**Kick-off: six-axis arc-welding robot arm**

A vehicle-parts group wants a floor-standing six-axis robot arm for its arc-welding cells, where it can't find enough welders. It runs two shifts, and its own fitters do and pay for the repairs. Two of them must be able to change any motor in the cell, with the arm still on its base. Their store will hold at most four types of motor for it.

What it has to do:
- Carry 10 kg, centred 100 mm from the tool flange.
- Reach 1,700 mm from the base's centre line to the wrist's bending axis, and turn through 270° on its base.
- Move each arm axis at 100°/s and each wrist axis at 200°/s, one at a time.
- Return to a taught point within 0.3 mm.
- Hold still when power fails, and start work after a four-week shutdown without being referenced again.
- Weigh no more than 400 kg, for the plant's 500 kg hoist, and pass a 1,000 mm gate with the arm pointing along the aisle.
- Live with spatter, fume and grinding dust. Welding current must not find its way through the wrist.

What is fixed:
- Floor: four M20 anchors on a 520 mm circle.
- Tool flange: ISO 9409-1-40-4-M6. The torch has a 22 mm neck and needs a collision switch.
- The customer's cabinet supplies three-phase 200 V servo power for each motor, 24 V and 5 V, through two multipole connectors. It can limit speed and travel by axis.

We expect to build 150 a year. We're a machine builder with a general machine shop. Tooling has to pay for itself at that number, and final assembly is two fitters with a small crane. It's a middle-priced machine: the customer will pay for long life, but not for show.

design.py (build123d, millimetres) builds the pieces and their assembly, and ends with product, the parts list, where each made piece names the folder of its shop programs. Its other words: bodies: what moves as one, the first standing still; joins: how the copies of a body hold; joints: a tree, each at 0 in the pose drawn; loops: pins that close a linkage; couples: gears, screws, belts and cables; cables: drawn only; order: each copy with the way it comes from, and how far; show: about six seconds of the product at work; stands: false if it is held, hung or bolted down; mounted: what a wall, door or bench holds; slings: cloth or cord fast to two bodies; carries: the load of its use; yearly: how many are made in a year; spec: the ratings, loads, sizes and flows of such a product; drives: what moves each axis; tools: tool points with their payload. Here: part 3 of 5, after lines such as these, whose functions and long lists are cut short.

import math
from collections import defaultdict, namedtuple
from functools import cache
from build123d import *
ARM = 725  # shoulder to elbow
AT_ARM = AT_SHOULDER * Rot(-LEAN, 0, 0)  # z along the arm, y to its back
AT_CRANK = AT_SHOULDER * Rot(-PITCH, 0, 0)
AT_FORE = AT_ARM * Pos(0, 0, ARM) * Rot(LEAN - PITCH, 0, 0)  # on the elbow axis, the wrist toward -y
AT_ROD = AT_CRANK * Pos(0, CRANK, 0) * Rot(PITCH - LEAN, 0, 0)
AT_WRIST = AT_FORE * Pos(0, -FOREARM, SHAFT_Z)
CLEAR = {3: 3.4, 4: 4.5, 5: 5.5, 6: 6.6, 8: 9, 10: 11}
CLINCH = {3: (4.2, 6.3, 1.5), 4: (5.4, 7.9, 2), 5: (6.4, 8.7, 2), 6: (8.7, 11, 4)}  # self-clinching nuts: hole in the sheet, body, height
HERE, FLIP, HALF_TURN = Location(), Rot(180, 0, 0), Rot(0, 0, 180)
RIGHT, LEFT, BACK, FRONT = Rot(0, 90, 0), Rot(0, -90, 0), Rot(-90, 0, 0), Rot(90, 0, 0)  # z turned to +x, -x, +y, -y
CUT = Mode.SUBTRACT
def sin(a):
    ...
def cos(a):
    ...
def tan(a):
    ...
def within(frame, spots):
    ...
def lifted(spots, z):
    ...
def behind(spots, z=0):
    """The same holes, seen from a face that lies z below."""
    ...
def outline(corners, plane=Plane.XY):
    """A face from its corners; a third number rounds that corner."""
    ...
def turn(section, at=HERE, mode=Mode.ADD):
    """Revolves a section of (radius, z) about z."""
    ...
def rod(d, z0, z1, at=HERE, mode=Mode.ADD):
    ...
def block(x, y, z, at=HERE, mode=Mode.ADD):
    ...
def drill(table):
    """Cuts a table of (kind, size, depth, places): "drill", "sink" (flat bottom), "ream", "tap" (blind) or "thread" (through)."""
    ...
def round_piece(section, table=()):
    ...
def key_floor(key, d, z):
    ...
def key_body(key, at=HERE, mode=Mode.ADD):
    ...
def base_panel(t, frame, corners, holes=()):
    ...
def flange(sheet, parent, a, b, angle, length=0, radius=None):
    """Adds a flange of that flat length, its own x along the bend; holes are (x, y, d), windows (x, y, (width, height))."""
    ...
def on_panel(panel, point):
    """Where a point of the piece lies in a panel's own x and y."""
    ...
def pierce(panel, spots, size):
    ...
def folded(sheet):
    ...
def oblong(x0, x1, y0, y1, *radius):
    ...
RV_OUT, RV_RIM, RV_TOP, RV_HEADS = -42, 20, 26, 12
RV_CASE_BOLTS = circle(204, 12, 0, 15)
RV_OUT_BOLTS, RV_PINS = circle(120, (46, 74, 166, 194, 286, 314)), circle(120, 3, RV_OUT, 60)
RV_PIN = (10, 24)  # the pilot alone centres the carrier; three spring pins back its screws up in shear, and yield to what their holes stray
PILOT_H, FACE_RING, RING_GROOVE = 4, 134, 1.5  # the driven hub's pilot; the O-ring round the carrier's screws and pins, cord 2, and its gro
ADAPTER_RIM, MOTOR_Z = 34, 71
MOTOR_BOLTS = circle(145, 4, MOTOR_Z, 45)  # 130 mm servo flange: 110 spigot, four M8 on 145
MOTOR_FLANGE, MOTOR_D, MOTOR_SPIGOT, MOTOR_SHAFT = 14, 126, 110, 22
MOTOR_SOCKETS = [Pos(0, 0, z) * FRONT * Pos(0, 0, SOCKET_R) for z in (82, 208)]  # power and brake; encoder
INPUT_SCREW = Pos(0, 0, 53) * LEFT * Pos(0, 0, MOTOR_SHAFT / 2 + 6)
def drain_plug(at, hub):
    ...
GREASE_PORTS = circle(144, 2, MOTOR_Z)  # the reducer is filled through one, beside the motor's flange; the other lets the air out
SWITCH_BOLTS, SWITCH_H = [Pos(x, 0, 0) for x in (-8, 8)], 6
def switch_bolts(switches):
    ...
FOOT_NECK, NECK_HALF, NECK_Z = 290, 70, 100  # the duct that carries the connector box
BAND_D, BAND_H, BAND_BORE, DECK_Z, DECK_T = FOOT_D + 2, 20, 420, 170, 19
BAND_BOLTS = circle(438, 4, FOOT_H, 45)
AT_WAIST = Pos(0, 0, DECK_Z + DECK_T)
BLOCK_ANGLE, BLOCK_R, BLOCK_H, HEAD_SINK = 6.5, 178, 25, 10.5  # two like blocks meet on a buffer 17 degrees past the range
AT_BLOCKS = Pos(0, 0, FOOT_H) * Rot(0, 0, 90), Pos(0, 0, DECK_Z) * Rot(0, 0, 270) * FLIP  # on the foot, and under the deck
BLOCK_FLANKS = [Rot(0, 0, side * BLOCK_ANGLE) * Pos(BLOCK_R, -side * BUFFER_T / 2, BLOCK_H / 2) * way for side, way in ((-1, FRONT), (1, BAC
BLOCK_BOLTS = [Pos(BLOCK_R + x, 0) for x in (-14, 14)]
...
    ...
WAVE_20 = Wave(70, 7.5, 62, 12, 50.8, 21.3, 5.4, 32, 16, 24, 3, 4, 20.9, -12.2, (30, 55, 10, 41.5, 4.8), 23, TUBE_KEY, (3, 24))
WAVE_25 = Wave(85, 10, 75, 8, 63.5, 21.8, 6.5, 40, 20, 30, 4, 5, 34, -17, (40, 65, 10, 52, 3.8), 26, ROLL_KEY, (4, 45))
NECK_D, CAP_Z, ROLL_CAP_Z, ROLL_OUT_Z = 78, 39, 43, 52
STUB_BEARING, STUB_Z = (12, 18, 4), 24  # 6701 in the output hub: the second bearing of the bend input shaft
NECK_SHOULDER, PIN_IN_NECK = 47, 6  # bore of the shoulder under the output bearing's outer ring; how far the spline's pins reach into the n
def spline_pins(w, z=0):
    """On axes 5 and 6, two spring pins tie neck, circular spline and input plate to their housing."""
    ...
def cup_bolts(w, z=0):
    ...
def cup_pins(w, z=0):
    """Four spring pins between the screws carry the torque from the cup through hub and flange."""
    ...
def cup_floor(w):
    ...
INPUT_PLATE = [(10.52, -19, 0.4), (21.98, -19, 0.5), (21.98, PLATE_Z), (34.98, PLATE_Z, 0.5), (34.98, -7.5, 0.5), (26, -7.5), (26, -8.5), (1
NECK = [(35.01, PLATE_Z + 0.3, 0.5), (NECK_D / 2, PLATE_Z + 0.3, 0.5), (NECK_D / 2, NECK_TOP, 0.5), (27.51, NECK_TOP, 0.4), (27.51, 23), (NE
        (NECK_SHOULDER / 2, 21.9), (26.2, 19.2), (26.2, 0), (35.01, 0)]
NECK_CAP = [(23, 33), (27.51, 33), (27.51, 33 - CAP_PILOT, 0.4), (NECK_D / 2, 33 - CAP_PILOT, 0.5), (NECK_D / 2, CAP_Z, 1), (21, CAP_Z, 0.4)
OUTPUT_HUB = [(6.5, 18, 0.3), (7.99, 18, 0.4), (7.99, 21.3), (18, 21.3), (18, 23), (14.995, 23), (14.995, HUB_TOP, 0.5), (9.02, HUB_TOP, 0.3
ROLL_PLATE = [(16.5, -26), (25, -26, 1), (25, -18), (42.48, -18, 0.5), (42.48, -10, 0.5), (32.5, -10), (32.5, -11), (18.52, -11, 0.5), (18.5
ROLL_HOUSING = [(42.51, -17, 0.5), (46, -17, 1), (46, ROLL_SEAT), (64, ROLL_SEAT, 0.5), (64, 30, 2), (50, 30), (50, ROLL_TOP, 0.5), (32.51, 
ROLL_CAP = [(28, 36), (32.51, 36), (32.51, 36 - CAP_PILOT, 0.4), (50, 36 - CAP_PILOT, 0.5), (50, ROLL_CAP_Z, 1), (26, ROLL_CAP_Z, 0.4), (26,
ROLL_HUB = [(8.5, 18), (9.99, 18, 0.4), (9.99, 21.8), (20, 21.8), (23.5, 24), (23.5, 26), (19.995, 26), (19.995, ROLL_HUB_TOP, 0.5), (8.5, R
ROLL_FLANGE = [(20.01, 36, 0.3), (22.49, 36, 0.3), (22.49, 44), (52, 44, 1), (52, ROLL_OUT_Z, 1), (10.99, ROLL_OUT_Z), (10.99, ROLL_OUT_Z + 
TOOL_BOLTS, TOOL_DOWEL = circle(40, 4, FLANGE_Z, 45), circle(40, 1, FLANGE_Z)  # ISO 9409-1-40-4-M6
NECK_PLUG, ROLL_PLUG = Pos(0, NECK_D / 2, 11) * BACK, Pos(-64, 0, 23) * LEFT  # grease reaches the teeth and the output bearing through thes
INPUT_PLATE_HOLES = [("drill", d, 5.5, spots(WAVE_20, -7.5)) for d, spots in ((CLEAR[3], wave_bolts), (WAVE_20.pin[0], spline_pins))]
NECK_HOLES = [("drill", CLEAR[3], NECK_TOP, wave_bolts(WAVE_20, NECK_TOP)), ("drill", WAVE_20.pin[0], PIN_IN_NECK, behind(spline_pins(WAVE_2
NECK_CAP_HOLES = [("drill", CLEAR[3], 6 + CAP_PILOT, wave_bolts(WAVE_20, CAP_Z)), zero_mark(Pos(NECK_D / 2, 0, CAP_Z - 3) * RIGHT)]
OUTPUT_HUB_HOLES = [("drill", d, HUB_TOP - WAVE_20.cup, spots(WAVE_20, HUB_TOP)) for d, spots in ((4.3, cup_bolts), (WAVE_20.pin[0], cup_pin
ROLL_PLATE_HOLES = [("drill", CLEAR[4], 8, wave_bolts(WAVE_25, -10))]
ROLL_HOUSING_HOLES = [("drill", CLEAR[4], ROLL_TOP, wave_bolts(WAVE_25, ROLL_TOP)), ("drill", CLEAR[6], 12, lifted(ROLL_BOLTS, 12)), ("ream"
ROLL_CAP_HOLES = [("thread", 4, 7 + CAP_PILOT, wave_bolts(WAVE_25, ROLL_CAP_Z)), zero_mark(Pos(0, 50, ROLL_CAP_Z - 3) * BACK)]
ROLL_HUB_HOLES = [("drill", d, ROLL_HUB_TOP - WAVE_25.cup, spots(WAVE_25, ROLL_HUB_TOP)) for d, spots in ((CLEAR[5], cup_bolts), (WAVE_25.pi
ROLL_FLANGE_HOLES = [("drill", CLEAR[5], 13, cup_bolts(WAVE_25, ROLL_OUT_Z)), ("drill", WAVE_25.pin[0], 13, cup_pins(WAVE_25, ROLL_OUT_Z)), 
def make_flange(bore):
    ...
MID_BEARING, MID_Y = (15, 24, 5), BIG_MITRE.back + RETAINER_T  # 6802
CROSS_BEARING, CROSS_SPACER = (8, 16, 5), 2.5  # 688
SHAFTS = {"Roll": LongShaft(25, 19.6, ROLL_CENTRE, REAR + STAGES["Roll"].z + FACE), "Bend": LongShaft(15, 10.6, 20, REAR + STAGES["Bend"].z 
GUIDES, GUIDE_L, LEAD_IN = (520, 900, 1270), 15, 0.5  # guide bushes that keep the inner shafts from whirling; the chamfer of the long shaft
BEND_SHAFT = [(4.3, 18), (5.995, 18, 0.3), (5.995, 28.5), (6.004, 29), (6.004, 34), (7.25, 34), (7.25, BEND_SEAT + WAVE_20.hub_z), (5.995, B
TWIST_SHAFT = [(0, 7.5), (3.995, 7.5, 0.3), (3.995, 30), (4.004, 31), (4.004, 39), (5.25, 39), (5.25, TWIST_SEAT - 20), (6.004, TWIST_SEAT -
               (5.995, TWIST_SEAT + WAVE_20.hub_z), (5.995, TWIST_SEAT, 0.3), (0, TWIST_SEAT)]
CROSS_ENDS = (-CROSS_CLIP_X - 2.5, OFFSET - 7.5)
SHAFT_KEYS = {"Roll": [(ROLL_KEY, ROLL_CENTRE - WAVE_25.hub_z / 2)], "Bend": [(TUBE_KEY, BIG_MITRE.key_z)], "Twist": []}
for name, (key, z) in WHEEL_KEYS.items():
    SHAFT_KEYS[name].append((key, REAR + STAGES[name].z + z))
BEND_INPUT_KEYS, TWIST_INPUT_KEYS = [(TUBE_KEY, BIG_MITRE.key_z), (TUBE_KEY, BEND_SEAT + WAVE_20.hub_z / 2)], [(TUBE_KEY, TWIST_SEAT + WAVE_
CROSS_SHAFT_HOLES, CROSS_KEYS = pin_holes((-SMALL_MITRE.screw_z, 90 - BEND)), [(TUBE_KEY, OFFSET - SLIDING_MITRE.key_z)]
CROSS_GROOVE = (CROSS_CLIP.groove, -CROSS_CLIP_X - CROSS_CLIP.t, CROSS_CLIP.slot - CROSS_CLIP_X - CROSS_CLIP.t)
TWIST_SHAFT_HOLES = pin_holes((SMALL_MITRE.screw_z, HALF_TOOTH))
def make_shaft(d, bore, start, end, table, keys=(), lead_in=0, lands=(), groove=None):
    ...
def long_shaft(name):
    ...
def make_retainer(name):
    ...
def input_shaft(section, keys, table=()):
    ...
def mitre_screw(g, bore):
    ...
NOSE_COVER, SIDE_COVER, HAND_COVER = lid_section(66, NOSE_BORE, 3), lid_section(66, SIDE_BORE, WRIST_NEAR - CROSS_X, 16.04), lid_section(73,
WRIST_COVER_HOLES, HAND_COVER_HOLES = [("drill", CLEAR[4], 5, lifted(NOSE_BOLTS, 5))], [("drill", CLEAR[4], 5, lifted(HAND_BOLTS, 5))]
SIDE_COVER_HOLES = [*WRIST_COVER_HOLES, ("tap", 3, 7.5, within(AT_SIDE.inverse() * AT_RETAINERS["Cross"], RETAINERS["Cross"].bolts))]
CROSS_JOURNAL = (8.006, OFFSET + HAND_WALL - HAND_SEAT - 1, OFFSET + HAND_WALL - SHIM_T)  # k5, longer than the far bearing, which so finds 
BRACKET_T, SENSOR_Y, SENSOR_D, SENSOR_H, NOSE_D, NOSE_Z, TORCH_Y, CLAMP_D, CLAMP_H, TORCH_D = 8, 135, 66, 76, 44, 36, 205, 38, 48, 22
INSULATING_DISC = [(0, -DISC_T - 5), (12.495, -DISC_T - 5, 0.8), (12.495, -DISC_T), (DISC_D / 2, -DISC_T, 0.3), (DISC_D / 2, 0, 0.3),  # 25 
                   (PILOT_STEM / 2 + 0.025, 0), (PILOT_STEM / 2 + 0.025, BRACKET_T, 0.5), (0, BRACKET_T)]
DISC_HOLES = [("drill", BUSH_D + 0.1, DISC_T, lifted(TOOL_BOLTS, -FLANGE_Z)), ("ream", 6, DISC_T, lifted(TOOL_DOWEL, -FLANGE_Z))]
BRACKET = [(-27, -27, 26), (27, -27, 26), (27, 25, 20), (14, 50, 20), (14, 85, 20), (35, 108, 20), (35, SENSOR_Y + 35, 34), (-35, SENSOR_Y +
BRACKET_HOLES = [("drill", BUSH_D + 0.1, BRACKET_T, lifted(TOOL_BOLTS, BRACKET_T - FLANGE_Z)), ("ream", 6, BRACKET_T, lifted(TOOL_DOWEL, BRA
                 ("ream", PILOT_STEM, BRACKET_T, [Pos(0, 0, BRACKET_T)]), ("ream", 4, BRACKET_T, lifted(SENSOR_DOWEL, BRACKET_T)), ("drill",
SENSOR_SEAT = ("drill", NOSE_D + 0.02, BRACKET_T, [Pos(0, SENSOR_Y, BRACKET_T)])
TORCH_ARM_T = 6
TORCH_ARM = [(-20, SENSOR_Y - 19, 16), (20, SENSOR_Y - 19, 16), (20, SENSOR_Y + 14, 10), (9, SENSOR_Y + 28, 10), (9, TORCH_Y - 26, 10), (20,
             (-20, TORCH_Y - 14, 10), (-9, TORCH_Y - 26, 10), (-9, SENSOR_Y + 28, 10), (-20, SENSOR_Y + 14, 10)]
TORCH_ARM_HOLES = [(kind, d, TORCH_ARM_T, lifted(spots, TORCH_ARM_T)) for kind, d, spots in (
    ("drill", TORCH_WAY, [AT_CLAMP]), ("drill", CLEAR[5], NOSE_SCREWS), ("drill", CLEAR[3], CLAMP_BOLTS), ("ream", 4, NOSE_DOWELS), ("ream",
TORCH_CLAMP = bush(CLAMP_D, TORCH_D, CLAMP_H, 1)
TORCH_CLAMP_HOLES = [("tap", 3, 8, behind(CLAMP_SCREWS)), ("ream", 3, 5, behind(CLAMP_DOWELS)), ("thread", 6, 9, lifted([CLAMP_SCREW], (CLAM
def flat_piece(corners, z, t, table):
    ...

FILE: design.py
# ---------------------------------------------------------------- motor hood, in the forearm's frame
SHEET_T, GLAND, LARGE_GLAND = 2, 25, 32  # conduit glands are M25 x 1.5 and M32 x 1.5
SETBACK = 2 * SHEET_T  # from a square bend's outside corner to its flat
HOOD_REAR, HOOD_KNEE, HOOD_FRONT, HOOD_HALF, HOOD_NOSE, HOOD_LOW, HOOD_HIGH, NOSE_LOW, NOSE_HIGH = 655, 355, 212, 178, 84, -25, 186, -38, 120
KEEL_HALF, KEEL_FRONT, KEEL_REAR = 35, 280, 600
# The hood's nose stays on the arm and carries both conduits. The rest laps over it, and slides off to the back with no lead on it
NOSE_HALF, NOSE_TOP, NOSE_END, ROOF_FRONT = HOOD_HALF - SHEET_T - 0.5, HOOD_HIGH - SHEET_T, 432, 408
TAPER = math.degrees(math.atan2(NOSE_HALF - HOOD_NOSE, HOOD_KNEE - HOOD_FRONT))
TAPER_FACES = {side: Pos(side * HOOD_NOSE, HOOD_FRONT, 0) * Rot(0, 0, -side * TAPER) for side in (-1, 1)}  # y runs back along the outside
HOOD_BOLTS = {side: [TAPER_FACES[side] * Pos(0, 19, z) * (RIGHT if side > 0 else LEFT) for z in (-9, 74)] for side in (-1, 1)}
HOOD_REAR_BOLTS = [Pos(x, HOOD_REAR, 0) * BACK for x in (-110, 110)]
ROOF_BOLTS = [Pos(x, (ROOF_FRONT + NOSE_END) / 2, HOOD_HIGH) for x in (-150, 0, 150)]
HOOD_GLANDS = [Pos(x, HOOD_KNEE + 26, NOSE_TOP) for x in (-70, 110)]


@cache
def hood_sheet(side):
    """Half of the rear wall, and a side wall."""
    sheet = base_panel(SHEET_T, Pos(0, HOOD_REAR, 0) * FRONT, oblong(*sorted((0, side * (HOOD_HALF - SETBACK))), HOOD_LOW, NOSE_TOP))
    pierce(sheet.panels[0], [HOOD_REAR_BOLTS[side > 0]], CLEAR[5])
    flange(sheet, sheet.panels[0], *[(side * (HOOD_HALF - SETBACK), z) for z in (NOSE_TOP, HOOD_LOW)][::side], 90, HOOD_REAR - HOOD_KNEE - SETBACK)
    return sheet


@cache
def roof_sheet():
    sheet = base_panel(SHEET_T, Pos(0, 0, NOSE_TOP), [(-HOOD_HALF, ROOF_FRONT), (HOOD_HALF, ROOF_FRONT), (HOOD_HALF, HOOD_REAR, SETBACK), (-HOOD_HALF, HOOD_REAR, SETBACK)])
    pierce(sheet.panels[0], ROOF_BOLTS, CLEAR[5])
    return sheet


@cache
def cheek_sheet(side):
    """One side of the nose: the lap inside the hood, and the taper."""
    top, corner = NOSE_TOP - SHEET_T, SETBACK * tan(TAPER / 2)
    knee, length = side * (HOOD_KNEE + corner), (HOOD_KNEE - HOOD_FRONT) / cos(TAPER) - corner
    sheet = base_panel(SHEET_T, Plane((side * NOSE_HALF, 0, 0), (0, -side, 0), (-side, 0, 0)).location, oblong(*sorted((-knee, -side * NOSE_END)), HOOD_LOW, top))
    taper = flange(sheet, sheet.panels[0], *[(-knee, z) for z in (top, HOOD_LOW)][::side], TAPER, length)
    taper.corners[2:] = [(top - z if side > 0 else z - HOOD_LOW, length) for z in (NOSE_LOW, NOSE_HIGH - 3)[::side]]
    pierce(taper, HOOD_BOLTS[side], CLEAR[5])
    return sheet


@cache
def nose_sheet():
    slope = math.degrees(math.atan2(NOSE_TOP - NOSE_HIGH, HOOD_KNEE - HOOD_FRONT))
    run = (HOOD_KNEE - HOOD_FRONT) / cos(slope)
    sheet = base_panel(SHEET_T, Pos(0, 0, NOSE_TOP - SHEET_T), oblong(-NOSE_HALF, NOSE_HALF, HOOD_KNEE - 1, NOSE_END))
    front = flange(sheet, sheet.panels[0], (NOSE_HALF, HOOD_KNEE - 1), (-NOSE_HALF, HOOD_KNEE - 1), -slope, run)
    front.corners[2:] = [(NOSE_HALF + HOOD_NOSE, run), (NOSE_HALF - HOOD_NOSE, run)]
    for spots, d in ((HOOD_GLANDS[:1], GLAND + 0.5), (HOOD_GLANDS[1:], LARGE_GLAND + 0.5), (ROOF_BOLTS, CLINCH[5][0])):
        pierce(sheet.panels[0], spots, d)
    return sheet


@cache
def pan_sheet():
    """The hood's floor: a keel under the tail, two wings, and the tabs that the hood is screwed to."""
    half, bottom, long = KEEL_HALF + SHEET_T - SETBACK, FORE_LOW - SHEET_T, KEEL_REAR - KEEL_FRONT
    sheet = base_panel(SHEET_T, Pos(0, 0, bottom), oblong(-half, half, KEEL_FRONT, KEEL_REAR))
    keel, rise, rear = sheet.panels[0], PAN_Z - bottom - 2 * SETBACK, HOOD_REAR - SHEET_T - SETBACK
    pierce(keel, KEEL_BOLTS, CLEAR[5])
    for side in (-1, 1):
        wall = flange(sheet, keel, *[(side * half, y) for y in (KEEL_REAR, KEEL_FRONT)][::side], 90, rise)
        wing = flange(sheet, wall, (0, rise), (long, rise), -90)
        inside = lambda y, depth=SHEET_T + SETBACK: tuple((TAPER_FACES[side] * Pos(-side * depth, y, 0)).position)[:2]
        root, edge, notch = side * (KEEL_HALF + SETBACK), side * NOSE_HALF, side * (NOSE_HALF - SHEET_T - 0.5)
        rod_way = [(82, 316), (root + 3, 316), (root + 3, KEEL_FRONT)] if side > 0 else []
        tabs = [[inside(52), inside(10)], [(side * 85, rear), (side * 135, rear)]]
        corners = [(root, KEEL_FRONT), (root, rear), *tabs[1], (edge, rear), (edge, NOSE_END + 2), (notch, NOSE_END + 2), (notch, HOOD_KNEE + 4), *tabs[0], (side * 82, inside(10)[1]), *(rod_way or [(root - 3, inside(10)[1]), (root - 3, KEEL_FRONT)])]
        wing.corners[:] = [on_panel(wing, (*c, 0)) for c in corners]
        for ends, high, bolts in zip(tabs, (106, 30), (HOOD_BOLTS[side], [HOOD_REAR_BOLTS[side > 0]])):
            pierce(flange(sheet, wing, *[on_panel(wing, (*c, 0)) for c in ends[::side]], 90, high), bolts, CLINCH[5][0])
        pierce(wing, [PAN_BOLTS[side > 0]], CLEAR[5])
    return sheet


# ---------------------------------------------------------------- connector box and junction box: their floor faces the robot, z points back
Case = namedtuple("Case", "at half high deep")
BASE_BOX = Case(Pos(0, FOOT_NECK, 64) * BACK * Rot(0, 0, 180), 160, 52, 133)
TURN_BOX = Case(Pos(0, 245, 485) * BACK * Rot(0, 0, 180), 125, 88, 148)
RIM_LONG, RIM_SHORT = 20, 12  # the rim round each box's opening
GASKET_T, GASKET_FIT = 3, 2  # closed-cell EPDM foam under each lid, free and squeezed
BASE_GLANDS = [Pos(x, y, 116) for x, y in ((-128, 385), (-112, 330))]
TURN_GLANDS = [Pos(x, y, 397) * FLIP for x, y in ((-95, 355), (-85, 300))] + [Pos(90, 320, 573)]
LEAD_GLAND = 16  # the motor leads' glands are M16 x 1.5
LEAD_WAYS = [Pos(side * 125, y, z) * (RIGHT if side > 0 else LEFT) for side in (-1, 1) for y, z in ((345, 435), (305, 445))]
HANGER_BOLTS = [Pos(x, 245, 545) * FRONT for x in (-30, 30)]
HANGER_T, TURN_WAY = 4, Pos(0, 245, DRUM_WAY.position.Z) * BACK
BOARD, BOARD_T, BOARD_Z = (220, 60), 1.6, 12
AT_BOARD = TURN_BOX.at * Pos(0, -34, BOARD_Z)
BOARD_BOLTS = [Pos(x, y) for x in (-105, 0, 105) for y in (-25, 25)]
CHANNELS = {"shoulder": 66, "waist": 40, "elbow": 14, "roll": -14, "bend": -40, "twist": -66}  # x of each axis's two headers
BRAKE_ROW, ENCODER_ROW, SUPPLY_HEADER, SIGNAL_HEADER, BACKUP_CELL = 23, 4, (78, -17), (36, -16), (-68, -16)
SWITCH_HEADERS = {"turret": (-16, -9), "forearm": (-18, -20)}
STRIPS, STRIP_BODY = [TURN_BOX.at * Pos(x, 45, SHEET_T) for x in (64, -64)], (94, 17, 14)  # the nine phases of the main motors, and the nine of the wrist motors
TERMINAL_BOLTS, BOX_STUD = [Pos(x, 0, 0) for x in (-32, 32)], TURN_BOX.at * Pos(104, 16, SHEET_T)
EARTH_BAR, BAR_BODY, BAR_PITCH = TURN_BOX.at * Pos(58, 16, SHEET_T), (72, 9, 12), 7  # eight ways: the feed, six motors and the box
DRUM_LEADS = [(10, -4.8, 0), (8, 5.7, 0), (3, 0.6, -7.8), (3, 0.6, 7.8), (3, 5.2, 6.6), (3, 5.2, -6.6)]  # diameter and place of the leads that come from the drum: power, encoder, four switches
SOCKETS, SOCKET_WINDOW = [Pos(x, 0, 0) for x in (-70, 70)], (65, 35)  # multipole sockets, size 10 B: cut-out 35 x 65, four M4 on 32 x 83

SOCKET_BOLTS = [Pos(x, y) for x in (-41.5, 41.5) for y in (-16, 16)]


def lid_bolts(box):
    return [box.at * Pos(x * (box.half - 25), y * (box.high - 13), box.deep) for x in (-1, 0, 1) for y in (-1, 1)]


def box_window(box):
    return (2 * (box.half - RIM_SHORT), 2 * (box.high - RIM_LONG))


def tray_sheet(box):
    """Floor, near and far wall. They fit between the long walls and under the rim, and every seam is welded."""
    x, y = box.half - SETBACK, box.high - SHEET_T
    sheet = base_panel(SHEET_T, box.at, oblong(-x, x, -y, y))
    for side in (1, -1):
        wall = flange(sheet, sheet.panels[0], (side * x, side * y), (side * x, -side * y), 90, box.deep - SETBACK - SHEET_T)
        wall.corners[2:] = [(*c, SHEET_T + 0.2) for c in wall.corners[2:]]
    return sheet


def frame_sheet(box, sides):
    """The rim, and the long walls that are folded from it: the top wall (1) and the bottom wall (-1)."""
    low, high = [side * (box.high - (SETBACK if side in sides else 0)) for side in (-1, 1)]
    sheet = base_panel(SHEET_T, box.at * Pos(0, 0, box.deep) * Rot(0, 180, 0), oblong(-box.half, box.half, low, high), [(0, 0, box_window(box))])
    pierce(sheet.panels[0], lid_bolts(box), CLINCH[4][0])
    for side in sides:
        y = high if side > 0 else low
        wall = flange(sheet, sheet.panels[0], (-side * box.half, y), (side * box.half, y), 90, box.deep - SETBACK)
        wall.corners[2:] = [(*c, SETBACK) for c in wall.corners[2:]]
    return sheet


@cache
def base_box_sheet():
    sheet = tray_sheet(BASE_BOX)
    pierce(sheet.panels[0], [*NECK_BOLTS, EARTH_STUD], CLEAR[6])
    pierce(sheet.panels[0], [NECK_WAY], 20)
    return sheet


def base_top_sheet():
    sheet = frame_sheet(BASE_BOX, [1])
    pierce(sheet.panels[1], BASE_GLANDS[:1], LARGE_GLAND + 0.5)
    pierce(sheet.panels[1], BASE_GLANDS[1:], GLAND + 0.5)
    return sheet


def base_bottom_sheet():
    """The connector box is too narrow to fold both long walls from its rim."""
    _, half, high, deep = BASE_BOX
    return base_panel(SHEET_T, BASE_BOX.at * Pos(0, SHEET_T - high, 0) * FRONT, [(-half, 0, SETBACK), (half, 0, SETBACK), (half, deep - SHEET_T), (-half, deep - SHEET_T)])


@cache
def turn_box_sheet():
    sheet = tray_sheet(TURN_BOX)
    floor, near, far = sheet.panels
    for panel, spots, d in ((floor, HANGER_BOLTS, CLEAR[6]), (floor, within(AT_BOARD, BOARD_BOLTS), CLEAR[3]), (floor, [TURN_WAY], LARGE_GLAND + 0.5), (floor, [BOX_STUD], CLINCH[6][0]),
                            (floor, [s * b for s in (*STRIPS, EARTH_BAR) for b in TERMINAL_BOLTS], CLINCH[3][0]), (near, LEAD_WAYS[:2], LEAD_GLAND + 0.2), (far, LEAD_WAYS[2:], LEAD_GLAND + 0.2)):
        pierce(panel, spots, d)
    return sheet


def turn_frame_sheet():
    sheet = frame_sheet(TURN_BOX, [1, -1])
    _, top, bottom = sheet.panels
    for panel, spot, d in zip((bottom, bottom, top), TURN_GLANDS, (GLAND, LARGE_GLAND, LARGE_GLAND)):
        pierce(panel, [spot], d + 0.5)
    return sheet


def gasket_sheet(box):
    sheet = base_panel(GASKET_T, box.at * Pos(0, 0, box.deep), oblong(-box.half, box.half, SETBACK - box.high, box.high - SETBACK, 2), [(0, 0, box_window(box))])
    pierce(sheet.panels[0], lid_bolts(box), CLEAR[4])
    return sheet


def lid_sheet(box):
    sheet = base_panel(SHEET_T, box.at * Pos(0, 0, box.deep + GASKET_FIT), oblong(-box.half, box.half, -box.high, box.high, 4))
    pierce(sheet.panels[0], lid_bolts(box), CLEAR[4])
    if box is BASE_BOX:
        pierce(sheet.panels[0], [box.at * s * b for s in SOCKETS for b in SOCKET_BOLTS], CLINCH[4][0])
        pierce(sheet.panels[0], within(box.at, SOCKETS), SOCKET_WINDOW)
    return sheet


@cache
def hanger_sheet():
    y = TURN_BOX.at.position.Y - 2 * HANGER_T
    sheet = base_panel(HANGER_T, Pos(0, 0, DRUM_TOP), oblong(-50, 50, HOUSING_REAR + 2, y))
    pierce(sheet.panels[0], HANGER_FEET, CLEAR[6])
    pierce(flange(sheet, sheet.panels[0], (-50, y), (50, y), -90, 60), HANGER_BOLTS, CLINCH[6][0])
    return sheet


HOLDER_PEGS = [Pos(*BACKUP_CELL) * Pos(side * 23.2, -side * 6) for side in (-1, 1)]


def make_brake_board():
    return flat_piece(oblong(-BOARD[0] / 2, BOARD[0] / 2, -BOARD[1] / 2, BOARD[1] / 2), 0, BOARD_T, [("drill", 3.2, BOARD_T, lifted(BOARD_BOLTS, BOARD_T)), ("drill", 2.6, BOARD_T, lifted(HOLDER_PEGS, BOARD_T))])


# ---------------------------------------------------------------- standard parts
CAP_HEADS = {3: (5.5, 2.5), 4: (7, 3), 5: (8.5, 4), 6: (10, 5), 8: (13, 6), 10: (16, 8), 12: (18, 10)}  # head, hexagon socket
LOW_HEAD = (6, 7)  # DIN 7984 M10: height, hexagon socket
BUTTON_HEADS = {3: (5.7, 1.65, 2), 4: (7.6, 2.2, 2.5), 5: (9.5, 2.75, 3), 6: (10.5, 3.3, 4)}
BALL_BEARINGS = {"688": CROSS_BEARING, "608": (8, 22, 7), "6801": (12, 21, 5), "6802": MID_BEARING, "6805": TUBE_BEARING, "6701": STUB_BEARING}
BUSHES = {"Roll": (15, 20, 24, 2, 12), "Bend": (8, 11, 14, 1.5, 10)}  # bore, outside, flange, its thickness, length
ELBOW_RISE, ELBOW_NOSE, CLIP_REACH = 1.5, 26, 22  # an elbow rises by 1.5 times its thread
CONDUIT, POWER_CONDUIT, ARM_CONDUIT = 18, 25, 28  # outside; their bores are 14, 20 and 23, and none is filled to more than half
SENSOR_LEAD, LEAD_REACH = 4, 10
GLAND_CORD, GLAND_GROOVE = 1.5, 1.15  # an O-ring seals each gland to its sheet


def hexagon(flats, z0, z1, mode=Mode.ADD):
    extrude(outline([(flats / 2 / cos(30) * cos(a), flats / 2 / cos(30) * sin(a)) for a in range(0, 360, 60)], Plane.XY.offset(z0)), z1 - z0, mode=mode)


def make_screw(m, length, low=False):
    head, (high, key) = CAP_HEADS[m][0], LOW_HEAD if low else (m, CAP_HEADS[m][1])
    with BuildPart() as screw:
        turn([(0, -length), (m / 2, -length, 0.1 * m), (m / 2, 0), (head / 2, 0), (head / 2, high, 0.08 * m), (0, high)])
        hexagon(key, 0.45 * high, high, CUT)
    return screw.part


def make_button_screw(m, length):
    head, high, key = BUTTON_HEADS[m]
    with BuildPart() as screw:
        turn([(0, -length), (m / 2, -length, 0.1 * m), (m / 2, 0), (head / 2, 0), (head / 2, 0.15 * high), (0.4 * head, 0.65 * high), (0.65 * key, high), (0, high)])
        hexagon(key, 0.35 * high, high, CUT)
    return screw.part


def make_set_screw(m, length):
    with BuildPart() as screw:
        turn([(0, -length), (m / 2, -length, 0.2 * m), (m / 2, 0), (0, 0)])
        hexagon(m / 2, -length / 2, 0, CUT)
    return screw.part


def make_dog_screw():
    with BuildPart() as screw:  # ISO 4028 M4 x 8
        turn([(0, -8), (DOG_POINT / 2, -8, 0.2), (DOG_POINT / 2, -6), (2, -6, 0.4), (2, 0), (0, 0)])
        hexagon(2, -2.5, 0, CUT)
    return screw.part


def make_key(key):
    with BuildPart() as piece:  # DIN 6885 A
        key_body(key)
    return piece.part


def make_dowel(d, length):
    return round_piece([(0, 0), (d / 2, 0, 0.5), (d / 2, length, 0.5), (0, length)])


SHANK_PLAY, HEAD_PLAY = 0.02, 0.04  # of a diamond pin in its two reamed holes; it is turned to its angle and set in retaining compound


def make_diamond_pin(d, length):
    shank, head = d - SHANK_PLAY, d - HEAD_PLAY
    land, waist = d / 10, 0.3 * d  # half widths: the head slides in on two lands and is relieved along x, which lets it stray 0.1 each way
    with BuildPart() as pin:
        turn([(0, 0), (shank / 2, 0, 0.5), (shank / 2, length / 2), (head / 2, length / 2), (head / 2, length, 0.5), (0, length)])
        for side in (-1, 1):
            relief = [(side * land, -d / 2), (side * d, -d / 2), (side * d, d / 2), (side * land, d / 2), (side * waist, 0)]
            extrude(outline(relief, Plane.XY.offset(length / 2)), length, dir=(0, 0, 1), mode=CUT)
    return pin.part


def make_spring_pin(d, length):
    wall, slot = 0.2 * d, 0.12 * d
    with BuildPart() as pin:  # ISO 8752, as it sits in its hole
        with Locations((0, 0, -length / 2)):
            Cylinder(d / 2, length)
            chamfer(pin.edges().filter_by(GeomType.CIRCLE), wall, 0.5 * wall)
            Cylinder(d / 2 - wall, length, mode=CUT)
        with Locations((0, -d / 2, -length / 2)):
            Box(slot, d, length, mode=CUT)
    return pin.part


def make_circlip(c):
    r, across = c.groove / 2, c.hole + 1
    with BuildPart() as clip:  # as it sits in its groove
        with BuildSketch() as flat:
            with Locations((0, 0.2 * c.back)):
                Circle(r + 0.8 * c.back)
            with Locations((0, -r)):
                Rectangle(2 * (across + c.hole), 2 * c.lug)
            Circle(r + c.lug, mode=Mode.INTERSECT)
            Circle(r, mode=CUT)
            Rectangle(2 * (across - c.hole), 2 * c.d, align=(Align.CENTER, Align.MAX), mode=CUT)
            with Locations([(x, -math.sqrt((r + c.lug - c.hole) ** 2 - across ** 2)) for x in (-across, across)]):
                Circle(c.hole / 2, mode=CUT)
        extrude(flat.sketch, c.t)
    return clip.part


def make_ring(bore, d, t):
    """A shim, spacer or washer."""
    return round_piece(oblong(bore / 2 + 0.03, d / 2, 0, t))


def make_clinch_nut(m):
    hole, d, high = CLINCH[m]
    return round_piece([(m / 2, -0.9), (hole / 2, -0.9), (hole / 2, 0), (d / 2, 0), (d / 2, high), (m / 2, high)])


def make_nut(m, flats, high):
    with BuildPart() as nut:
        hexagon(flats, 0, high)
        rod(m, 0, high, mode=CUT)
    return nut.part


def make_standoff(m, flats, length, stud):
    with BuildPart() as standoff:
        hexagon(flats, 0, length)
        if stud:
            rod(m, -stud, 0)
        rod(m, length - 12 if stud else 0, length, mode=CUT)
    return standoff.part


def make_ball_bearing(name, inner):
    bore, d, wide = BALL_BEARINGS[name]
    race = bore + 0.32 * (d - bore)
    return round_piece([(r, z) for r, z in oblong(bore / 2, race / 2, 0, wide)] if inner else [(race / 2 + 0.2, 0), (d / 2, 0, 0.3), (d / 2, wide, 0.3), (race / 2 + 0.2, wide)])


def make_lip_seal(bore, d, wide):
    """z = 0 on its back. The open side faces the grease; only the pivots' outer seals face out, to let old grease pass."""
    return round_piece([(bore / 2, 0.15 * wide), (bore / 2 + 1, 0), (d / 2, 0, 0.3), (d / 2, wide), (d / 2 - 1, wide), (d / 2 - 1, 0.3 * wide), (bore / 2 + 1.2, 0.3 * wide), (bore / 2 + 1.2, 0.8 * wide), (bore / 2, 0.7 * wide)])


def make_o_ring(bore, cord):
    with BuildPart() as ring:
        Torus((bore + cord) / 2, cord / 2)
    return ring.part


def make_flanged_bush(bore, d, rim, t, length):
    return round_piece([(bore / 2 + 0.02, t - length), (d / 2, t - length, 0.3), (d / 2, 0), (rim / 2, 0), (rim / 2, t), (bore / 2 + 0.02, t)])


def guide_section(name):
    """Cotton phenolic soaked in oil, bonded with epoxy into the drawn tube round the shaft that it guides; both mouths are funnels."""
    outer, inner = SHAFTS[{"Bend": "Roll", "Twist": "Bend"}[name]].bore / 2 - 0.1, SHAFTS[name].d / 2 + 0.15
    funnel = round(outer - inner - 0.5, 1)
    return [(inner, 0, funnel), (outer, 0, 0.2), (outer, GUIDE_L, 0.2), (inner, GUIDE_L, funnel)]


def make_eye_bolt():
    with BuildPart() as eye:  # DIN 580 M16
        turn([(0, -EYE_SHANK), (EYE_THREAD / 2, -EYE_SHANK, 1), (EYE_THREAD / 2, 0), (17.5, 0), (17.5, 4), (11, 12), (0, 12)])
        with Locations(Pos(0, 0, 30.5) * RIGHT):
            Torus(24.5, 7)
    return eye.part


def make_switch():
    return flat_piece(oblong(-14, 14, -8, 8, 2), 0, SWITCH_H, [("drill", CLEAR[3], SWITCH_H, lifted(SWITCH_BOLTS, SWITCH_H))])


def gland_groove(m):
    turn(oblong(m / 2, m / 2 + 1.5 * GLAND_CORD, 0, GLAND_GROOVE), mode=CUT)


def make_gland(m, bore, elbow=False):
    """z = 0 on the wall; an elbow's conduit leaves toward +x."""
    r, rise = max(m, bore) / 2 + 2, ELBOW_RISE * m
    top = rise + r if elbow else m + 2
    with BuildPart() as gland:
        turn([(0, -8), (m / 2, -8), (m / 2, 0), (m / 2 + 3, 0), (m / 2 + 3, 5), (r, 7), (r, top, 4 if elbow else 1), (0, top)])
        if elbow:
            rod(2 * r - 1, 0, ELBOW_NOSE, Pos(0, 0, rise) * RIGHT)
            rod(bore, 0, ELBOW_NOSE, Pos(0, 0, rise) * RIGHT, CUT)
        rod(min(bore + 0.4, m - 4), -8, rise if elbow else top, mode=CUT)
        if m >= LEAD_GLAND:
            gland_groove(m)
    return gland.part


def make_drum_gland():
    """Its split insert has a hole for each lead."""
    with BuildPart() as gland:
        turn([(0, -8), (LARGE_GLAND / 2, -8), (LARGE_GLAND / 2, 0), (19, 0), (19, 5), (18, 7), (18, 26, 1), (0, 26)])
        drill([("drill", d, 34, [Pos(x, -z, 26)]) for d, x, z in DRUM_LEADS])
        gland_groove(LARGE_GLAND)
    return gland.part


def make_grommet(hole, bore, wall):
    return round_piece([(bore / 2, -wall - 2.5), (hole / 2 + 1.8, -wall - 2.5, 1), (hole / 2 + 1.8, -wall), (hole / 2, -wall), (hole / 2, 0), (hole / 2 + 3, 0), (hole / 2 + 3, 2.5, 1), (bore / 2, 2.5)])


def make_drum_plug():
    r = PLUG_HOLE / 2
    return round_piece([(0, -COVER_T - 4), (r + 1.5, -COVER_T - 4, 1.5), (r + 1.5, -COVER_T - 0.3), (r, -COVER_T - 0.3), (r, 0), (r + 4, 0), (r + 4, 2.5, 1.5), (0, 2.5)])


def make_clip(conduit, reach=CLIP_REACH, m=5):
    """P-clip: the conduit runs along y through the ring on +x."""
    with BuildPart() as clip:
        block((-6, reach), (-6, 6), (0, 1.5))
        turn(oblong(conduit / 2 + 0.2, conduit / 2 + 1.7, -6, 6), Pos(reach, 0, conduit / 2 + 2) * BACK)
        rod(CLEAR[m], 0, 1.5, mode=CUT)
    return clip.part


def make_earth_stud():
    with BuildPart() as stud:
        turn([(0, -10), (3, -10, 0.6), (3, 0), (6.5, 0), (6.5, 2), (3, 2), (3, 16, 0.6), (0, 16)])
        hexagon(10, 2, 12)
    return stud.part


def make_terminal_strip():
    long, wide, high = STRIP_BODY
    with BuildPart() as strip:
        extrude(outline(oblong(-long / 2, long / 2, -wide / 2, wide / 2, 1)), high)
        drill([("drill", CLEAR[3], high, lifted(TERMINAL_BOLTS, high)), ("drill", 3.5, 5, [Pos(x, y, high) for x in range(-44, 45, 8) for y in (-5, 5)])])
    return strip.part


def make_earth_bar():
    long, wide, high = BAR_BODY
    with BuildPart() as bar:
        extrude(outline(oblong(-long / 2, long / 2, -wide / 2, wide / 2, 1)), high)
        drill([("drill", CLEAR[3], high, lifted(TERMINAL_BOLTS, high)), ("drill", 4.2, 6, [Pos((k - 3.5) * BAR_PITCH, 0, high) for k in range(8)])])
    return bar.part


def make_socket():
    with BuildPart() as housing:
        extrude(outline(oblong(-46.5, 46.5, -21.5, 21.5, 4)), 4)
        extrude(outline(oblong(-36.5, 36.5, -21.5, 21.5, 5)), 29)
        extrude(outline(oblong(-32, 32, -17, 17, 3), Plane.XY.offset(14)), 15, mode=CUT)
        extrude(outline(oblong(-32, 32, -17, 17, 3)), -14)
        drill([("drill", CLEAR[4], 4, lifted(SOCKET_BOLTS, 4)), ("drill", 3, 10, [Pos(x, y, 14) for x in range(-24, 25, 8) for y in (-9, 0, 9)])])
    return housing.part


# ---------------------------------------------------------------- pieces that are one section, sheet or outline of those above
def make_front_drum_cover():
    return drum_cover("Front")


def make_rear_drum_cover():
    return drum_cover("Rear")


def make_hatch_cover():
    return folded(HATCH_COVER)


def make_roll_housing():
    return round_piece(ROLL_HOUSING, ROLL_HOUSING_HOLES)


def make_roll_hub():
    return round_piece(ROLL_HUB, ROLL_HUB_HOLES)


def make_roll_cap():
    return round_piece(ROLL_CAP, ROLL_CAP_HOLES)


def make_roll_flange():
    return round_piece(ROLL_FLANGE, ROLL_FLANGE_HOLES)


def make_roll_plate():
    return round_piece(ROLL_PLATE, ROLL_PLATE_HOLES)


def make_reducer_neck():
    return round_piece(NECK, NECK_HOLES)


def make_output_hub():
    return round_piece(OUTPUT_HUB, OUTPUT_HUB_HOLES)


def make_neck_cap():
    return round_piece(NECK_CAP, NECK_CAP_HOLES)


def make_input_plate():
    return round_piece(INPUT_PLATE, INPUT_PLATE_HOLES)


def make_bend_flange():
    return make_flange(10)


def make_tool_flange():
    return make_flange(0)


def make_bend_guide():
    return round_piece(guide_section("Bend"))


def make_twist_guide():
    return round_piece(guide_section("Twist"))


def make_bend_input_shaft():
    return input_shaft(BEND_SHAFT, BEND_INPUT_KEYS)


def make_twist_input_shaft():
    return input_shaft(TWIST_SHAFT, TWIST_INPUT_KEYS, TWIST_SHAFT_HOLES)


def make_cross_shaft():
    return make_shaft(8, 0, *CROSS_ENDS, CROSS_SHAFT_HOLES, CROSS_KEYS, lands=[CROSS_JOURNAL], groove=CROSS_GROOVE)


def make_bend_retainer():
    return make_retainer("Bend")


def make_cross_retainer():
    return make_retainer("Cross")


def make_side_cover():
    return round_piece(SIDE_COVER, SIDE_COVER_HOLES)


def make_nose_cover():
    return round_piece(NOSE_COVER, WRIST_COVER_HOLES)


def make_hand_cover():
    return round_piece(HAND_COVER, HAND_COVER_HOLES)


def make_hood_pan():
    return folded(pan_sheet())


def make_near_hood_side():
    return folded(hood_sheet(-1))


def make_far_hood_side():
    return folded(hood_sheet(1))


def make_hood_roof():
    return folded(roof_sheet())


def make_hood_nose():
    return folded(nose_sheet())


def make_near_hood_cheek():
    return folded(cheek_sheet(-1))


def make_far_hood_cheek():
    return folded(cheek_sheet(1))


def make_connector_box():
    return folded(base_box_sheet())


def make_connector_top():
    return folded(base_top_sheet())


def make_connector_bottom():
    return folded(base_bottom_sheet())


def make_connector_gasket():
    return folded(gasket_sheet(BASE_BOX))


def make_connector_lid():
    return folded(lid_sheet(BASE_BOX))


def make_junction_box():
    return folded(turn_box_sheet())


def make_junction_frame():
    return folded(turn_frame_sheet())


def make_junction_gasket():
    return folded(gasket_sheet(TURN_BOX))


def make_junction_lid():
    return folded(lid_sheet(TURN_BOX))


def make_box_hanger():
    return folded(hanger_sheet())


def make_upper_apron_strip():
    return folded(strip_sheet(True))


def make_lower_apron_strip():
    return folded(strip_sheet(False))


def make_torch_bracket():
    return flat_piece(BRACKET, 0, BRACKET_T, [*BRACKET_HOLES, SENSOR_SEAT])


def make_insulating_disc():
    return round_piece(INSULATING_DISC, DISC_HOLES)


def make_torch_arm():
    return flat_piece(TORCH_ARM, NOSE_Z, TORCH_ARM_T, TORCH_ARM_HOLES)


def make_torch_clamp():
    return round_piece(TORCH_CLAMP, TORCH_CLAMP_HOLES)


def make_elbow_spacer():
    return round_piece(sleeve_section("Elbow spacer"))


def make_elbow_sleeve():
    return round_piece(sleeve_section("Elbow sleeve"))


def make_eye_spacer():
    return round_piece(sleeve_section("Eye spacer"))


def make_crank_sleeve():
    return round_piece(sleeve_section("Crank sleeve"))


def make_eye_sleeve():
    return round_piece(sleeve_section("Eye sleeve"))


def make_elbow_pin():
    return make_pin("Elbow pin")


def make_tail_pin():
    return make_pin("Tail pin")


def make_crank_pin():
    return make_pin("Crank pin")


def make_roll_wheel():
    return make_gear("Roll", False)


def make_roll_pinion():
    return make_gear("Roll", True)


def make_roll_shaft():
    return long_shaft("Roll")


def make_bend_wheel():
    return make_gear("Bend", False)


def make_bend_pinion():
    return make_gear("Bend", True)


def make_bend_shaft():
    return long_shaft("Bend")


def make_twist_wheel():
    return make_gear("Twist", False)


def make_twist_pinion():
    return make_gear("Twist", True)


def make_twist_shaft():
    return long_shaft("Twist")


# ---------------------------------------------------------------- where each copy sits, in the order of assembly
# Socket cap screws are class 12.9. Screws in links and drives, and all set screws, take medium threadlocker; plugs take thread sealant.
# The flat joints round grease (motor flanges, gear case, forearm ends, bearing caps, wrist covers) take liquid gasket.
places, bodies, joins, stack = defaultdict(list), defaultdict(list, base=[]), [], [[]]


def toward(frame):
    return [round(v, 5) for v in Plane(frame).z_dir]


def point(frame, x=0, y=0, z=0):
    return [round(v, 3) for v in (frame * Pos(x, y, z)).position]


def copy(piece, body, at):
    places[piece].append(at)
    bodies[body].append(f"{piece}-{len(places[piece])}")
    return bodies[body][-1]


def step(names, side, travel):
    stack[-1].append({"put": names, "from": toward(side), "travel": travel})


def put(piece, body, at, travel=60, side=None, join=None):
    """One copy, brought in from the +z of side, or of its own frame. join: (copy, kind)."""
    name = copy(piece, body, at)
    step([name], side or at, travel)
    if join:
        joins.append([name, *join])
    return name


def several(piece, body, spots, travel=60, join=None):
    ways = defaultdict(list)
    for at in spots:
        ways[tuple(toward(at))].append(copy(piece, body, at))
    for way, names in ways.items():
        stack[-1].append({"put": names, "from": list(way), "travel": travel})
        joins.extend([name, *join] for name in names if join)


def unit(parts, at, travel=60, side=None):
    """The parts of one bought unit, as (piece, body)."""
    names = [copy(piece, body, at) for piece, body in parts]
    step(names, side or at, travel)
    return names


def bearing(name, housing, shaft, at, travel=30, side=None, seats=(None, None), join="glue"):
    """seats: the copies that hold its outer and its inner ring; a small outer ring is set in retaining compound."""
    rings = unit([(f"{name} outer ring", housing), (f"{name} inner ring", shaft)], at, travel, side)
    joins.extend([ring, seat, kind] for ring, seat, kind in zip(rings, seats, (join, "press")) if seat)


def screws(m, length, body, spots, grip=0, kind="Screw", reach=5):
    several(f"{kind} M{m}x{length}", body, lifted(spots, grip), length + reach)


def buttons(m, length, body, spots, grip=0, reach=5):
    screws(m, length, body, spots, grip, "Button screw", reach)


def set_screw(m, length, body, tip, reach=5):
    screws(m, length, body, [tip], length, "Set screw", reach)


def dowels(d, length, body, spots, depth, piece):
    several(f"Dowel {d}x{length}", body, lifted(spots, -depth), length, (piece, "press"))


def diamond_pin(d, length, body, spot, mate, depth, piece):
    """It only clocks a joint that a dowel or a pilot at mate centres; its relief faces that way, so their distance may stray."""
    x, y, _ = (spot.inverse() * mate).position
    several(f"Diamond pin {d}x{length}", body, [spot * Pos(0, 0, -depth) * Rot(0, 0, math.degrees(math.atan2(y, x)))], length, (piece, "glue"))


def dowel_pair(d, length, body, spots, depth, piece):
    dowels(d, length, body, spots[:1], depth, piece)
    diamond_pin(d, length, body, spots[1], spots[0], depth, piece)


def key_in(key, d, z, body, shaft, at):
    put(f"Key {key.w}x{key.w}x{key.length}", body, at * key_floor(key, d, z), 10, join=(shaft, "press"))


def plugs(m, body, spots):
    """Set screws close the holes for grease and tools."""
    screws(m, 8, body, spots, 0, "Set screw")


def switches(body, spots):
    several("Overtravel switch", body, spots, 20)
    buttons(3, 12, body, switch_bolts(spots), SWITCH_H)


def stop_block(body, at):
    name = put("Stop block", body, at, 30)
    screws(10, 30, body, within(at, BLOCK_BOLTS), BLOCK_H - HEAD_SINK)
    return name


def cup_fixing(w, length, body, at, hub):
    several("Spring pin {}x{}".format(*w.pin), body, behind(within(at, cup_pins(w, cup_floor(w)))), w.pin[1] + 5, (hub, "press"))
    screws(w.out_screw, length, body, behind(within(at, cup_bolts(w, cup_floor(w)))))


def aside():
    stack.append([])


def bring(name, side, travel):
    steps = stack.pop()
    stack[-1].append({"group": name, "steps": steps})
    step([f"@{name}"], side, travel)


def clinch(m, body, piece, spots, way_out=None):
    """Nuts pressed into a sheet after it is painted; way_out: for those behind a lip or tab."""
    if not way_out:
        return several(f"Clinch nut M{m}", body, spots, 10, (piece, "press"))
    for at in spots:
        joins.append([copy(f"Clinch nut M{m}", body, at), piece, "press"])
        stack[-1].append({"put": joins[-1][:1], "path": [[20 * v for v in toward(at)], *way_out(at.position)]})


def out_of(box):
    """To the middle of the box, and out through its opening."""
    return lambda nut: [[box.at.position.X - nut.X, 0, box.at.position.Z - nut.Z], [0, box.deep, 0]]


def gland_ring(m, body, at, travel=20):
    put(f"Gland O-ring M{m}", body, at * Pos(0, 0, GLAND_GROOVE / 2), travel)


def gland(piece, body, at, way_out, nut="Gland nut"):
    gland_ring({"Lead gland nut": LEAD_GLAND, "Gland nut": GLAND, "Large gland nut": LARGE_GLAND}[nut], body, at)
    put(piece, body, at, 20)
    inside = at * Pos(0, 0, -SHEET_T) * FLIP
    stack[-1].append({"put": [copy(nut, body, inside)], "path": [[25 * v for v in toward(inside)], *way_out(Vector(point(inside, z=25)))]})

def main_drive(at, case, carrier, rotor, spin=HERE):
    """Reducer, adapter and motor of axis 1, 2 or 3."""
    aside()
    parts = unit([("Reducer case", case), ("Reducer carrier", carrier)], at)
    stack[-1].append({"put": [copy("Reducer O-ring", case, at * Pos(0, 0, 22.4))], "in_place": "opened"})
    put("Carrier O-ring", carrier, at * Pos(0, 0, RV_OUT + RING_GROOVE / 2) * FLIP, 10)
    several("Spring pin {}x{}".format(*RV_PIN), carrier, lifted(behind(within(at, RV_PINS)), RV_PIN[1] / 2), RV_PIN[1], (parts[1], "press"))
    bring(f"{rotor} reducer", at, 460 if at is AT_WAIST else 130)
    screws(10, 70, carrier, within(at, RV_OUT_BOLTS), RV_HEADS)
    put("Motor adapter", case, at, 400 if at is AT_WAIST else 70)
    screws(8, 50, case, within(at, RV_CASE_BOLTS), ADAPTER_RIM)
    plugs(6, case, within(at, GREASE_PORTS))
    aside()
    unit([("Motor stator", case), ("Motor rotor", rotor), ("Motor brake", case), ("Motor encoder", case)], at * spin * Pos(0, 0, MOTOR_Z))
    put("Reducer input gear", rotor, at * spin, 40, at * FLIP)
    screws(5, 6, rotor, [at * spin * INPUT_SCREW], 0, "Set screw")
    bring(f"{rotor} motor", at, 400 if at is AT_WAIST else 60)
    screws(8, 30, case, within(at, MOTOR_BOLTS), MOTOR_FLANGE)
    sockets = [at * spin * Pos(0, 0, MOTOR_Z) * s * Rot(0, 0, 180 if at is AT_NEAR else 0) for s in MOTOR_SOCKETS]
    several("Motor plug", case, sockets, 12)
    return sockets


def taper_bearing(housing, shaft, at, travel, side, seat):
    bearing("Taper bearing", housing, shaft, at, travel, side, (seat, None), "press")


def pivot(pin, body, at):
    put(pin, body, at, PIN_GRIPS[pin] + 20)
    put("Locknut", body, at * Pos(0, 0, -PIN_GRIPS[pin]) * FLIP, 16)


def output_stage(at, turned, housing, output, flange_piece, name):
    """Neck, output bearing and flexspline of axis 5 or 6, without the wave generator; turned: the frame of the output."""
    w = WAVE_20
    put("Reducer neck", housing, at)
    if name == "Bend":
        plugs(6, housing, [at * NECK_PLUG])
    aside()
    hub = put("Output hub", output, turned)
    if name == "Bend":
        bearing("Bearing 6701", output, "bend input", at * Pos(0, 0, STUB_Z), seats=(hub, None))
    bearing("Output bearing", housing, output, at * Pos(0, 0, w.bearing_z))
    bring(f"{name} hub", at, 30)
    aside()
    cap = put("Neck cap", housing, at)
    put("Neck seal", housing, at * Pos(0, 0, CAP_Z) * FLIP, 10, at, (cap, "press"))
    bring(f"{name} cap", at, 20)
    if name == "Bend":  # its pin is set on the bench
        aside()
        diamond_pin(6, 12, output, turned * TOOL_DOWEL[0], turned, 6, put(flange_piece, output, turned))
        bring("bend flange", turned, 20)
    else:
        put(flange_piece, output, turned, 20)
    put(f"{name} flexspline", output, turned, 50, at * FLIP)
    cup_fixing(w, 25, output, turned, hub)
    put(f"{name} circular spline", housing, at, 20, at * FLIP)


def pin_spline(body, at, neck):
    several("Spring pin {}x{}".format(*WAVE_20.pin), body, behind(within(at, spline_pins(WAVE_20, PIN_IN_NECK - WAVE_20.pin[1]))), WAVE_20.pin[1], (neck, "press"))


def circlip(clip, body, at, travel):
    stack[-1].append({"put": [copy(f"Circlip {clip.d}", body, at)], "from": toward(at), "travel": travel})


def mitre(piece, g, bore, body, at, travel=30, side=None, reach=5):
    gear = put(piece, body, at, travel, side)
    if g.screw:
        set_screw(g.screw, g.screw, body, at * mitre_screw(g, bore), reach)
    else:
        put(f"Spring pin {CROSS_PIN}x{g.hub}", body, at * mitre_screw(g, bore) * Pos(0, 0, (g.hub - bore) / 2), 70, join=(gear, "press"))


# Foot and waist
put("Foot", "base", HERE)
several("Hose fitting", "base", DRAIN_ENDS, 15)
plugs(8, "base", [FOOT_DRAIN])
put("Seam band", "base", HERE)
screws(5, 20, "base", BAND_BOLTS, BAND_H - 9)
put("Waist seal", "base", HERE, join=("Seam band-1", "glue"))
several("Buffer", "base", within(AT_BLOCKS[0], BLOCK_FLANKS), 20, (stop_block("base", AT_BLOCKS[0]), "glue"))
switches("base", WAIST_SWITCHES)
aside()
put("Drum column", "turret", HERE)
for at in AT_RINGS:
    ring = put("Drum ring", "turret", at, join=("Drum column-1", "weld"))  # MIG fillets, outside
    dowel_pair(8, 20, "turret", within(at, RING_DOWELS), 12, ring)
put("Drum deck", "turret", HERE, 30, FLIP)
screws(10, 20, "turret", DECK_BOLTS, -HEAD_SINK)
stop_block("turret", AT_BLOCKS[1])
several("Dog sleeve", "turret", behind(WAIST_DOG), 20)
screws(12, 25, "turret", behind(WAIST_DOG), DOG_SLEEVE)
bring("drum", HERE, 60)
WAIST_PLUGS = main_drive(AT_WAIST, "turret", "base", "waist rotor", Rot(0, 0, 90))
put("Turntable plate", "turret", HERE)
screws(10, 30, "turret", PLATE_BOLTS)
screws(10, 20, "turret", PLATE_SUNK, -LOW_SINK, "Low screw")
put("Column grommet", "turret", DRUM_WAY, 10, join=("Drum column-1", "snap"))
several("Cover standoff", "turret", COVER_MIDDLE, 15)

# Shoulder
dowel_pair(8, 24, "turret", HOUSING_DOWELS, 12, "Turntable plate-1")
put("Shoulder housing", "turret", HERE)
screws(10, 30, "turret", HOUSING_BOLTS, HOUSING_LEDGE)
for at in lifted(behind(CHEEK_BOLTS), PLATE_T + RING_T):  # in at the column's window, and over the waist motor
    stack[-1].append({"put": [copy("Screw M10x45", "turret", at)], "path": [[0, 0, -50], [60 - at.position.X, -120 - at.position.Y, 0], [0, 0, -60], [0, -200, 0]]})
for half, cover in COVERS.items():
    put(f"{half} drum cover", "turret", HERE, 250, Rot(0, 0, cover.start + cover.arc / 2) * RIGHT)
buttons(5, 10, "turret", COVER_TOP + COVER_FOOT + lifted(COVER_MIDDLE, STANDOFF), COVER_T + 0.1)
put("Drum grommet", "turret", DRUM_WAY * Pos(0, 0, STANDOFF + COVER_T), 10, join=("Rear drum cover-1", "snap"))
put("Drum plug", "turret", DRUM_PLUG, 10, join=("Front drum cover-1", "snap"))
several("Eye bolt", "turret", EYE_SEATS, 25)
screws(6, 10, "turret", POST_SCREWS)
several("Buffer", "turret", [*SHOULDER_BUFFERS, CRANK_BUFFER], 20, ("Shoulder housing-1", "glue"))
switches("turret", [*SHOULDER_SWITCHES, CRANK_SWITCH])
switches("turret", [SLOW_SWITCH])
aside()
AT_EYES = [AT_ROD * Pos(EYE_X, 0, z) * RIGHT * Rot(0, 0, a) for z, a in ((0, 180), (ARM, 0))]
put("Rod tube", "rod", AT_ROD * Pos(ROD_X, 0, 0))
eyes = [put("Rod eye", "rod", eye, 20, eye * LEFT, ("Rod tube-1", "weld")) for eye in AT_EYES]  # MIG fillet all round
for at, eye, shaft in zip(AT_EYES, eyes, ("crank", "forearm")):
    taper_bearing("rod", shaft, at * Pos(0, 0, EYE_LIP), 40, at, eye)
    put("Eye spacer", shaft, at * Pos(0, 0, EYE_LIP + TAPER_T), 40)
    taper_bearing("rod", shaft, at * Pos(0, 0, EYE_W - CAP_SPIGOT) * FLIP, 30, at, eye)
    cap = put("Eye cap", "rod", at * Pos(0, 0, EYE_W), 10)
    buttons(4, 10, "rod", within(at, CAP_BOLTS), EYE_W + EYE_CAP_T)
    put("Eye seal", "rod", at * Pos(0, 0, EYE_W), 10, join=(cap, "press"))
    put("Eye seal", "rod", at * Pos(0, 0, EYE_SEAL[2]) * FLIP, 10, join=(eye, "press"))
    plugs(6, "rod", [at * EYE_PLUG])
AT_LOW_PIN, AT_HIGH_PIN = AT_CRANK * AT_CRANK_PIN * RIGHT, AT_FORE * AT_CRANK_PIN * RIGHT
put("Crank sleeve", "crank", AT_LOW_PIN * Pos(0, 0, EYE_BEARINGS[1]), 10)
put("Crank", "crank", AT_CRANK, 20, RIGHT)
plugs(8, "crank", [drain_plug(AT_FAR, 2 * CRANK_HUB)])
put("Eye sleeve", "crank", AT_LOW_PIN * Pos(0, 0, TAIL_HALF), 10, LEFT)
pivot("Crank pin", "crank", AT_LOW_PIN * Pos(0, 0, HUB_X - PIN_SINK))
put("Eye sleeve", "forearm", AT_HIGH_PIN * Pos(0, 0, TAIL_HALF), 10, LEFT)
bring("crank and rod", HERE, 300)
aside()
put("Lower arm", "lower arm", AT_ARM)
put("Stop pad", "lower arm", AT_ARM * AT_PAD, 20, join=("Lower arm-1", "glue"))
several("Buffer", "lower arm", within(AT_ARM, BACK_BUFFERS), 20, ("Lower arm-1", "glue"))
plugs(8, "lower arm", [drain_plug(AT_NEAR, HUB_D)])
bring("lower arm", AT_ARM, 300)
NEAR_PLUGS = main_drive(AT_NEAR, "turret", "lower arm", "shoulder rotor")
FAR_PLUGS = main_drive(AT_FAR, "turret", "crank", "elbow rotor")

# Elbow
aside()
put("Elbow housing", "forearm", AT_FORE)
plugs(8, "forearm", within(AT_FORE, ELBOW_PORTS))
plugs(6, "forearm", within(AT_FORE, ELBOW_PLUGS))
switches("forearm", within(AT_FORE, LINK_SWITCHES))
bearing("Bearing 6805", "forearm", "roll shaft", AT_FORE * AT_STEADY * Pos(0, 0, -TUBE_BEARING[2]), seats=("Elbow housing-1", None))
several("Inner seal", "forearm", lifted(within(AT_FORE, ELBOW_BOSSES), INNER_SEAL_X - BOSS_X), 40, ("Elbow housing-1", "press"))
put("Elbow spacer", "lower arm", AT_FORE * RIGHT * Pos(0, 0, TAPER_T - CUP_BACK), 130)
for face in within(AT_FORE, ELBOW_BOSSES):
    taper_bearing("forearm", "lower arm", face * Pos(0, 0, CUP_BACK - BOSS_X) * FLIP, 30, face, "Elbow housing-1")
    cap = put("Bearing cap", "forearm", face, 15)
    buttons(4, 16, "forearm", within(face, CAP_BOLTS), 8)
    put("Elbow seal", "forearm", face * Pos(0, 0, 1), 15, join=(cap, "press"))
aside()
put("Forearm", "forearm", AT_FORE)
dowel_pair(8, 20, "forearm", within(AT_FORE, JOINT_DOWELS), 11, "Forearm-1")
dowel_pair(5, 18, "forearm", within(AT_FORE * AT_ROLL, ROLL_DOWELS), 9, "Forearm-1")
put("Hatch cover", "forearm", AT_FORE * HATCH, 10)
buttons(4, 10, "forearm", within(AT_FORE * HATCH, HATCH_BOLTS), 2)
buttons(6, 8, "forearm", within(AT_FORE, CORE_PLUGS), -SPOT_DEPTH)
screws(6, 10, "forearm", within(AT_FORE, BELLY_SCREWS))
bring("forearm", AT_FORE * FRONT, 40)
for side, bolts in ((1, JOINT_BOLTS[:3]), (-1, JOINT_BOLTS[3:])):
    names = [copy("Screw M8x30", "forearm", at) for at in lifted(within(AT_FORE, bolts), JOINT_FLANGE)]
    stack[-1].append({"put": names, "path": [[31 * v for v in toward(AT_FORE * BACK)], [120 * side, 0, 0]]})
bring("elbow", AT_FORE, 200)
put("Elbow sleeve", "lower arm", AT_ARM * AT_ELBOW * LEFT * Pos(0, 0, CUP_BACK), 60)
pivot("Elbow pin", "lower arm", AT_ARM * AT_ELBOW_PIN)
screws(5, 16, "lower arm", within(AT_ARM * AT_ELBOW_PIN, PIN_BOLTS), PIN_HEAD)
for at, way in zip(AT_DOGS, (BACK, FRONT)):
    put("Elbow dog", "lower arm", AT_ARM * at, 20, AT_ARM * way)
several("Large washer M5", "lower arm", within(AT_ARM, DOG_SCREWS), 25)
screws(5, 25, "lower arm", within(AT_ARM, DOG_SCREWS), WASHER_T)
pivot("Tail pin", "forearm", AT_HIGH_PIN * Pos(0, 0, EYE_BEARINGS[1]))
several("Elbow cover", "lower arm", within(AT_ARM, ELBOW_FACES), 20)
buttons(5, 16, "lower arm", [AT_ARM * face * b for face in ELBOW_FACES for b in ELBOW_COVER_BOLTS], 6)

# Roll unit, with the wrist housing and the outer shaft
ROLL, ALONG = AT_FORE * AT_ROLL, AT_WRIST * BACK * HALF_TURN  # ALONG: from the bend axis to the back


def shaft_key(name, end):
    key, z = SHAFT_KEYS[name][end]
    key_in(key, SHAFTS[name].d, z, f"{name.lower()} shaft", f"{name} shaft-1", ALONG)


aside()
put("Roll housing", "forearm", ROLL)
plugs(6, "forearm", [ROLL * ROLL_PLUG])
aside()
put("Roll hub", "wrist", ROLL)
bearing("Roll bearing", "forearm", "wrist", ROLL * Pos(0, 0, WAVE_25.bearing_z))
bring("roll hub", ROLL, 30)
put("Roll cap", "forearm", ROLL, 20)
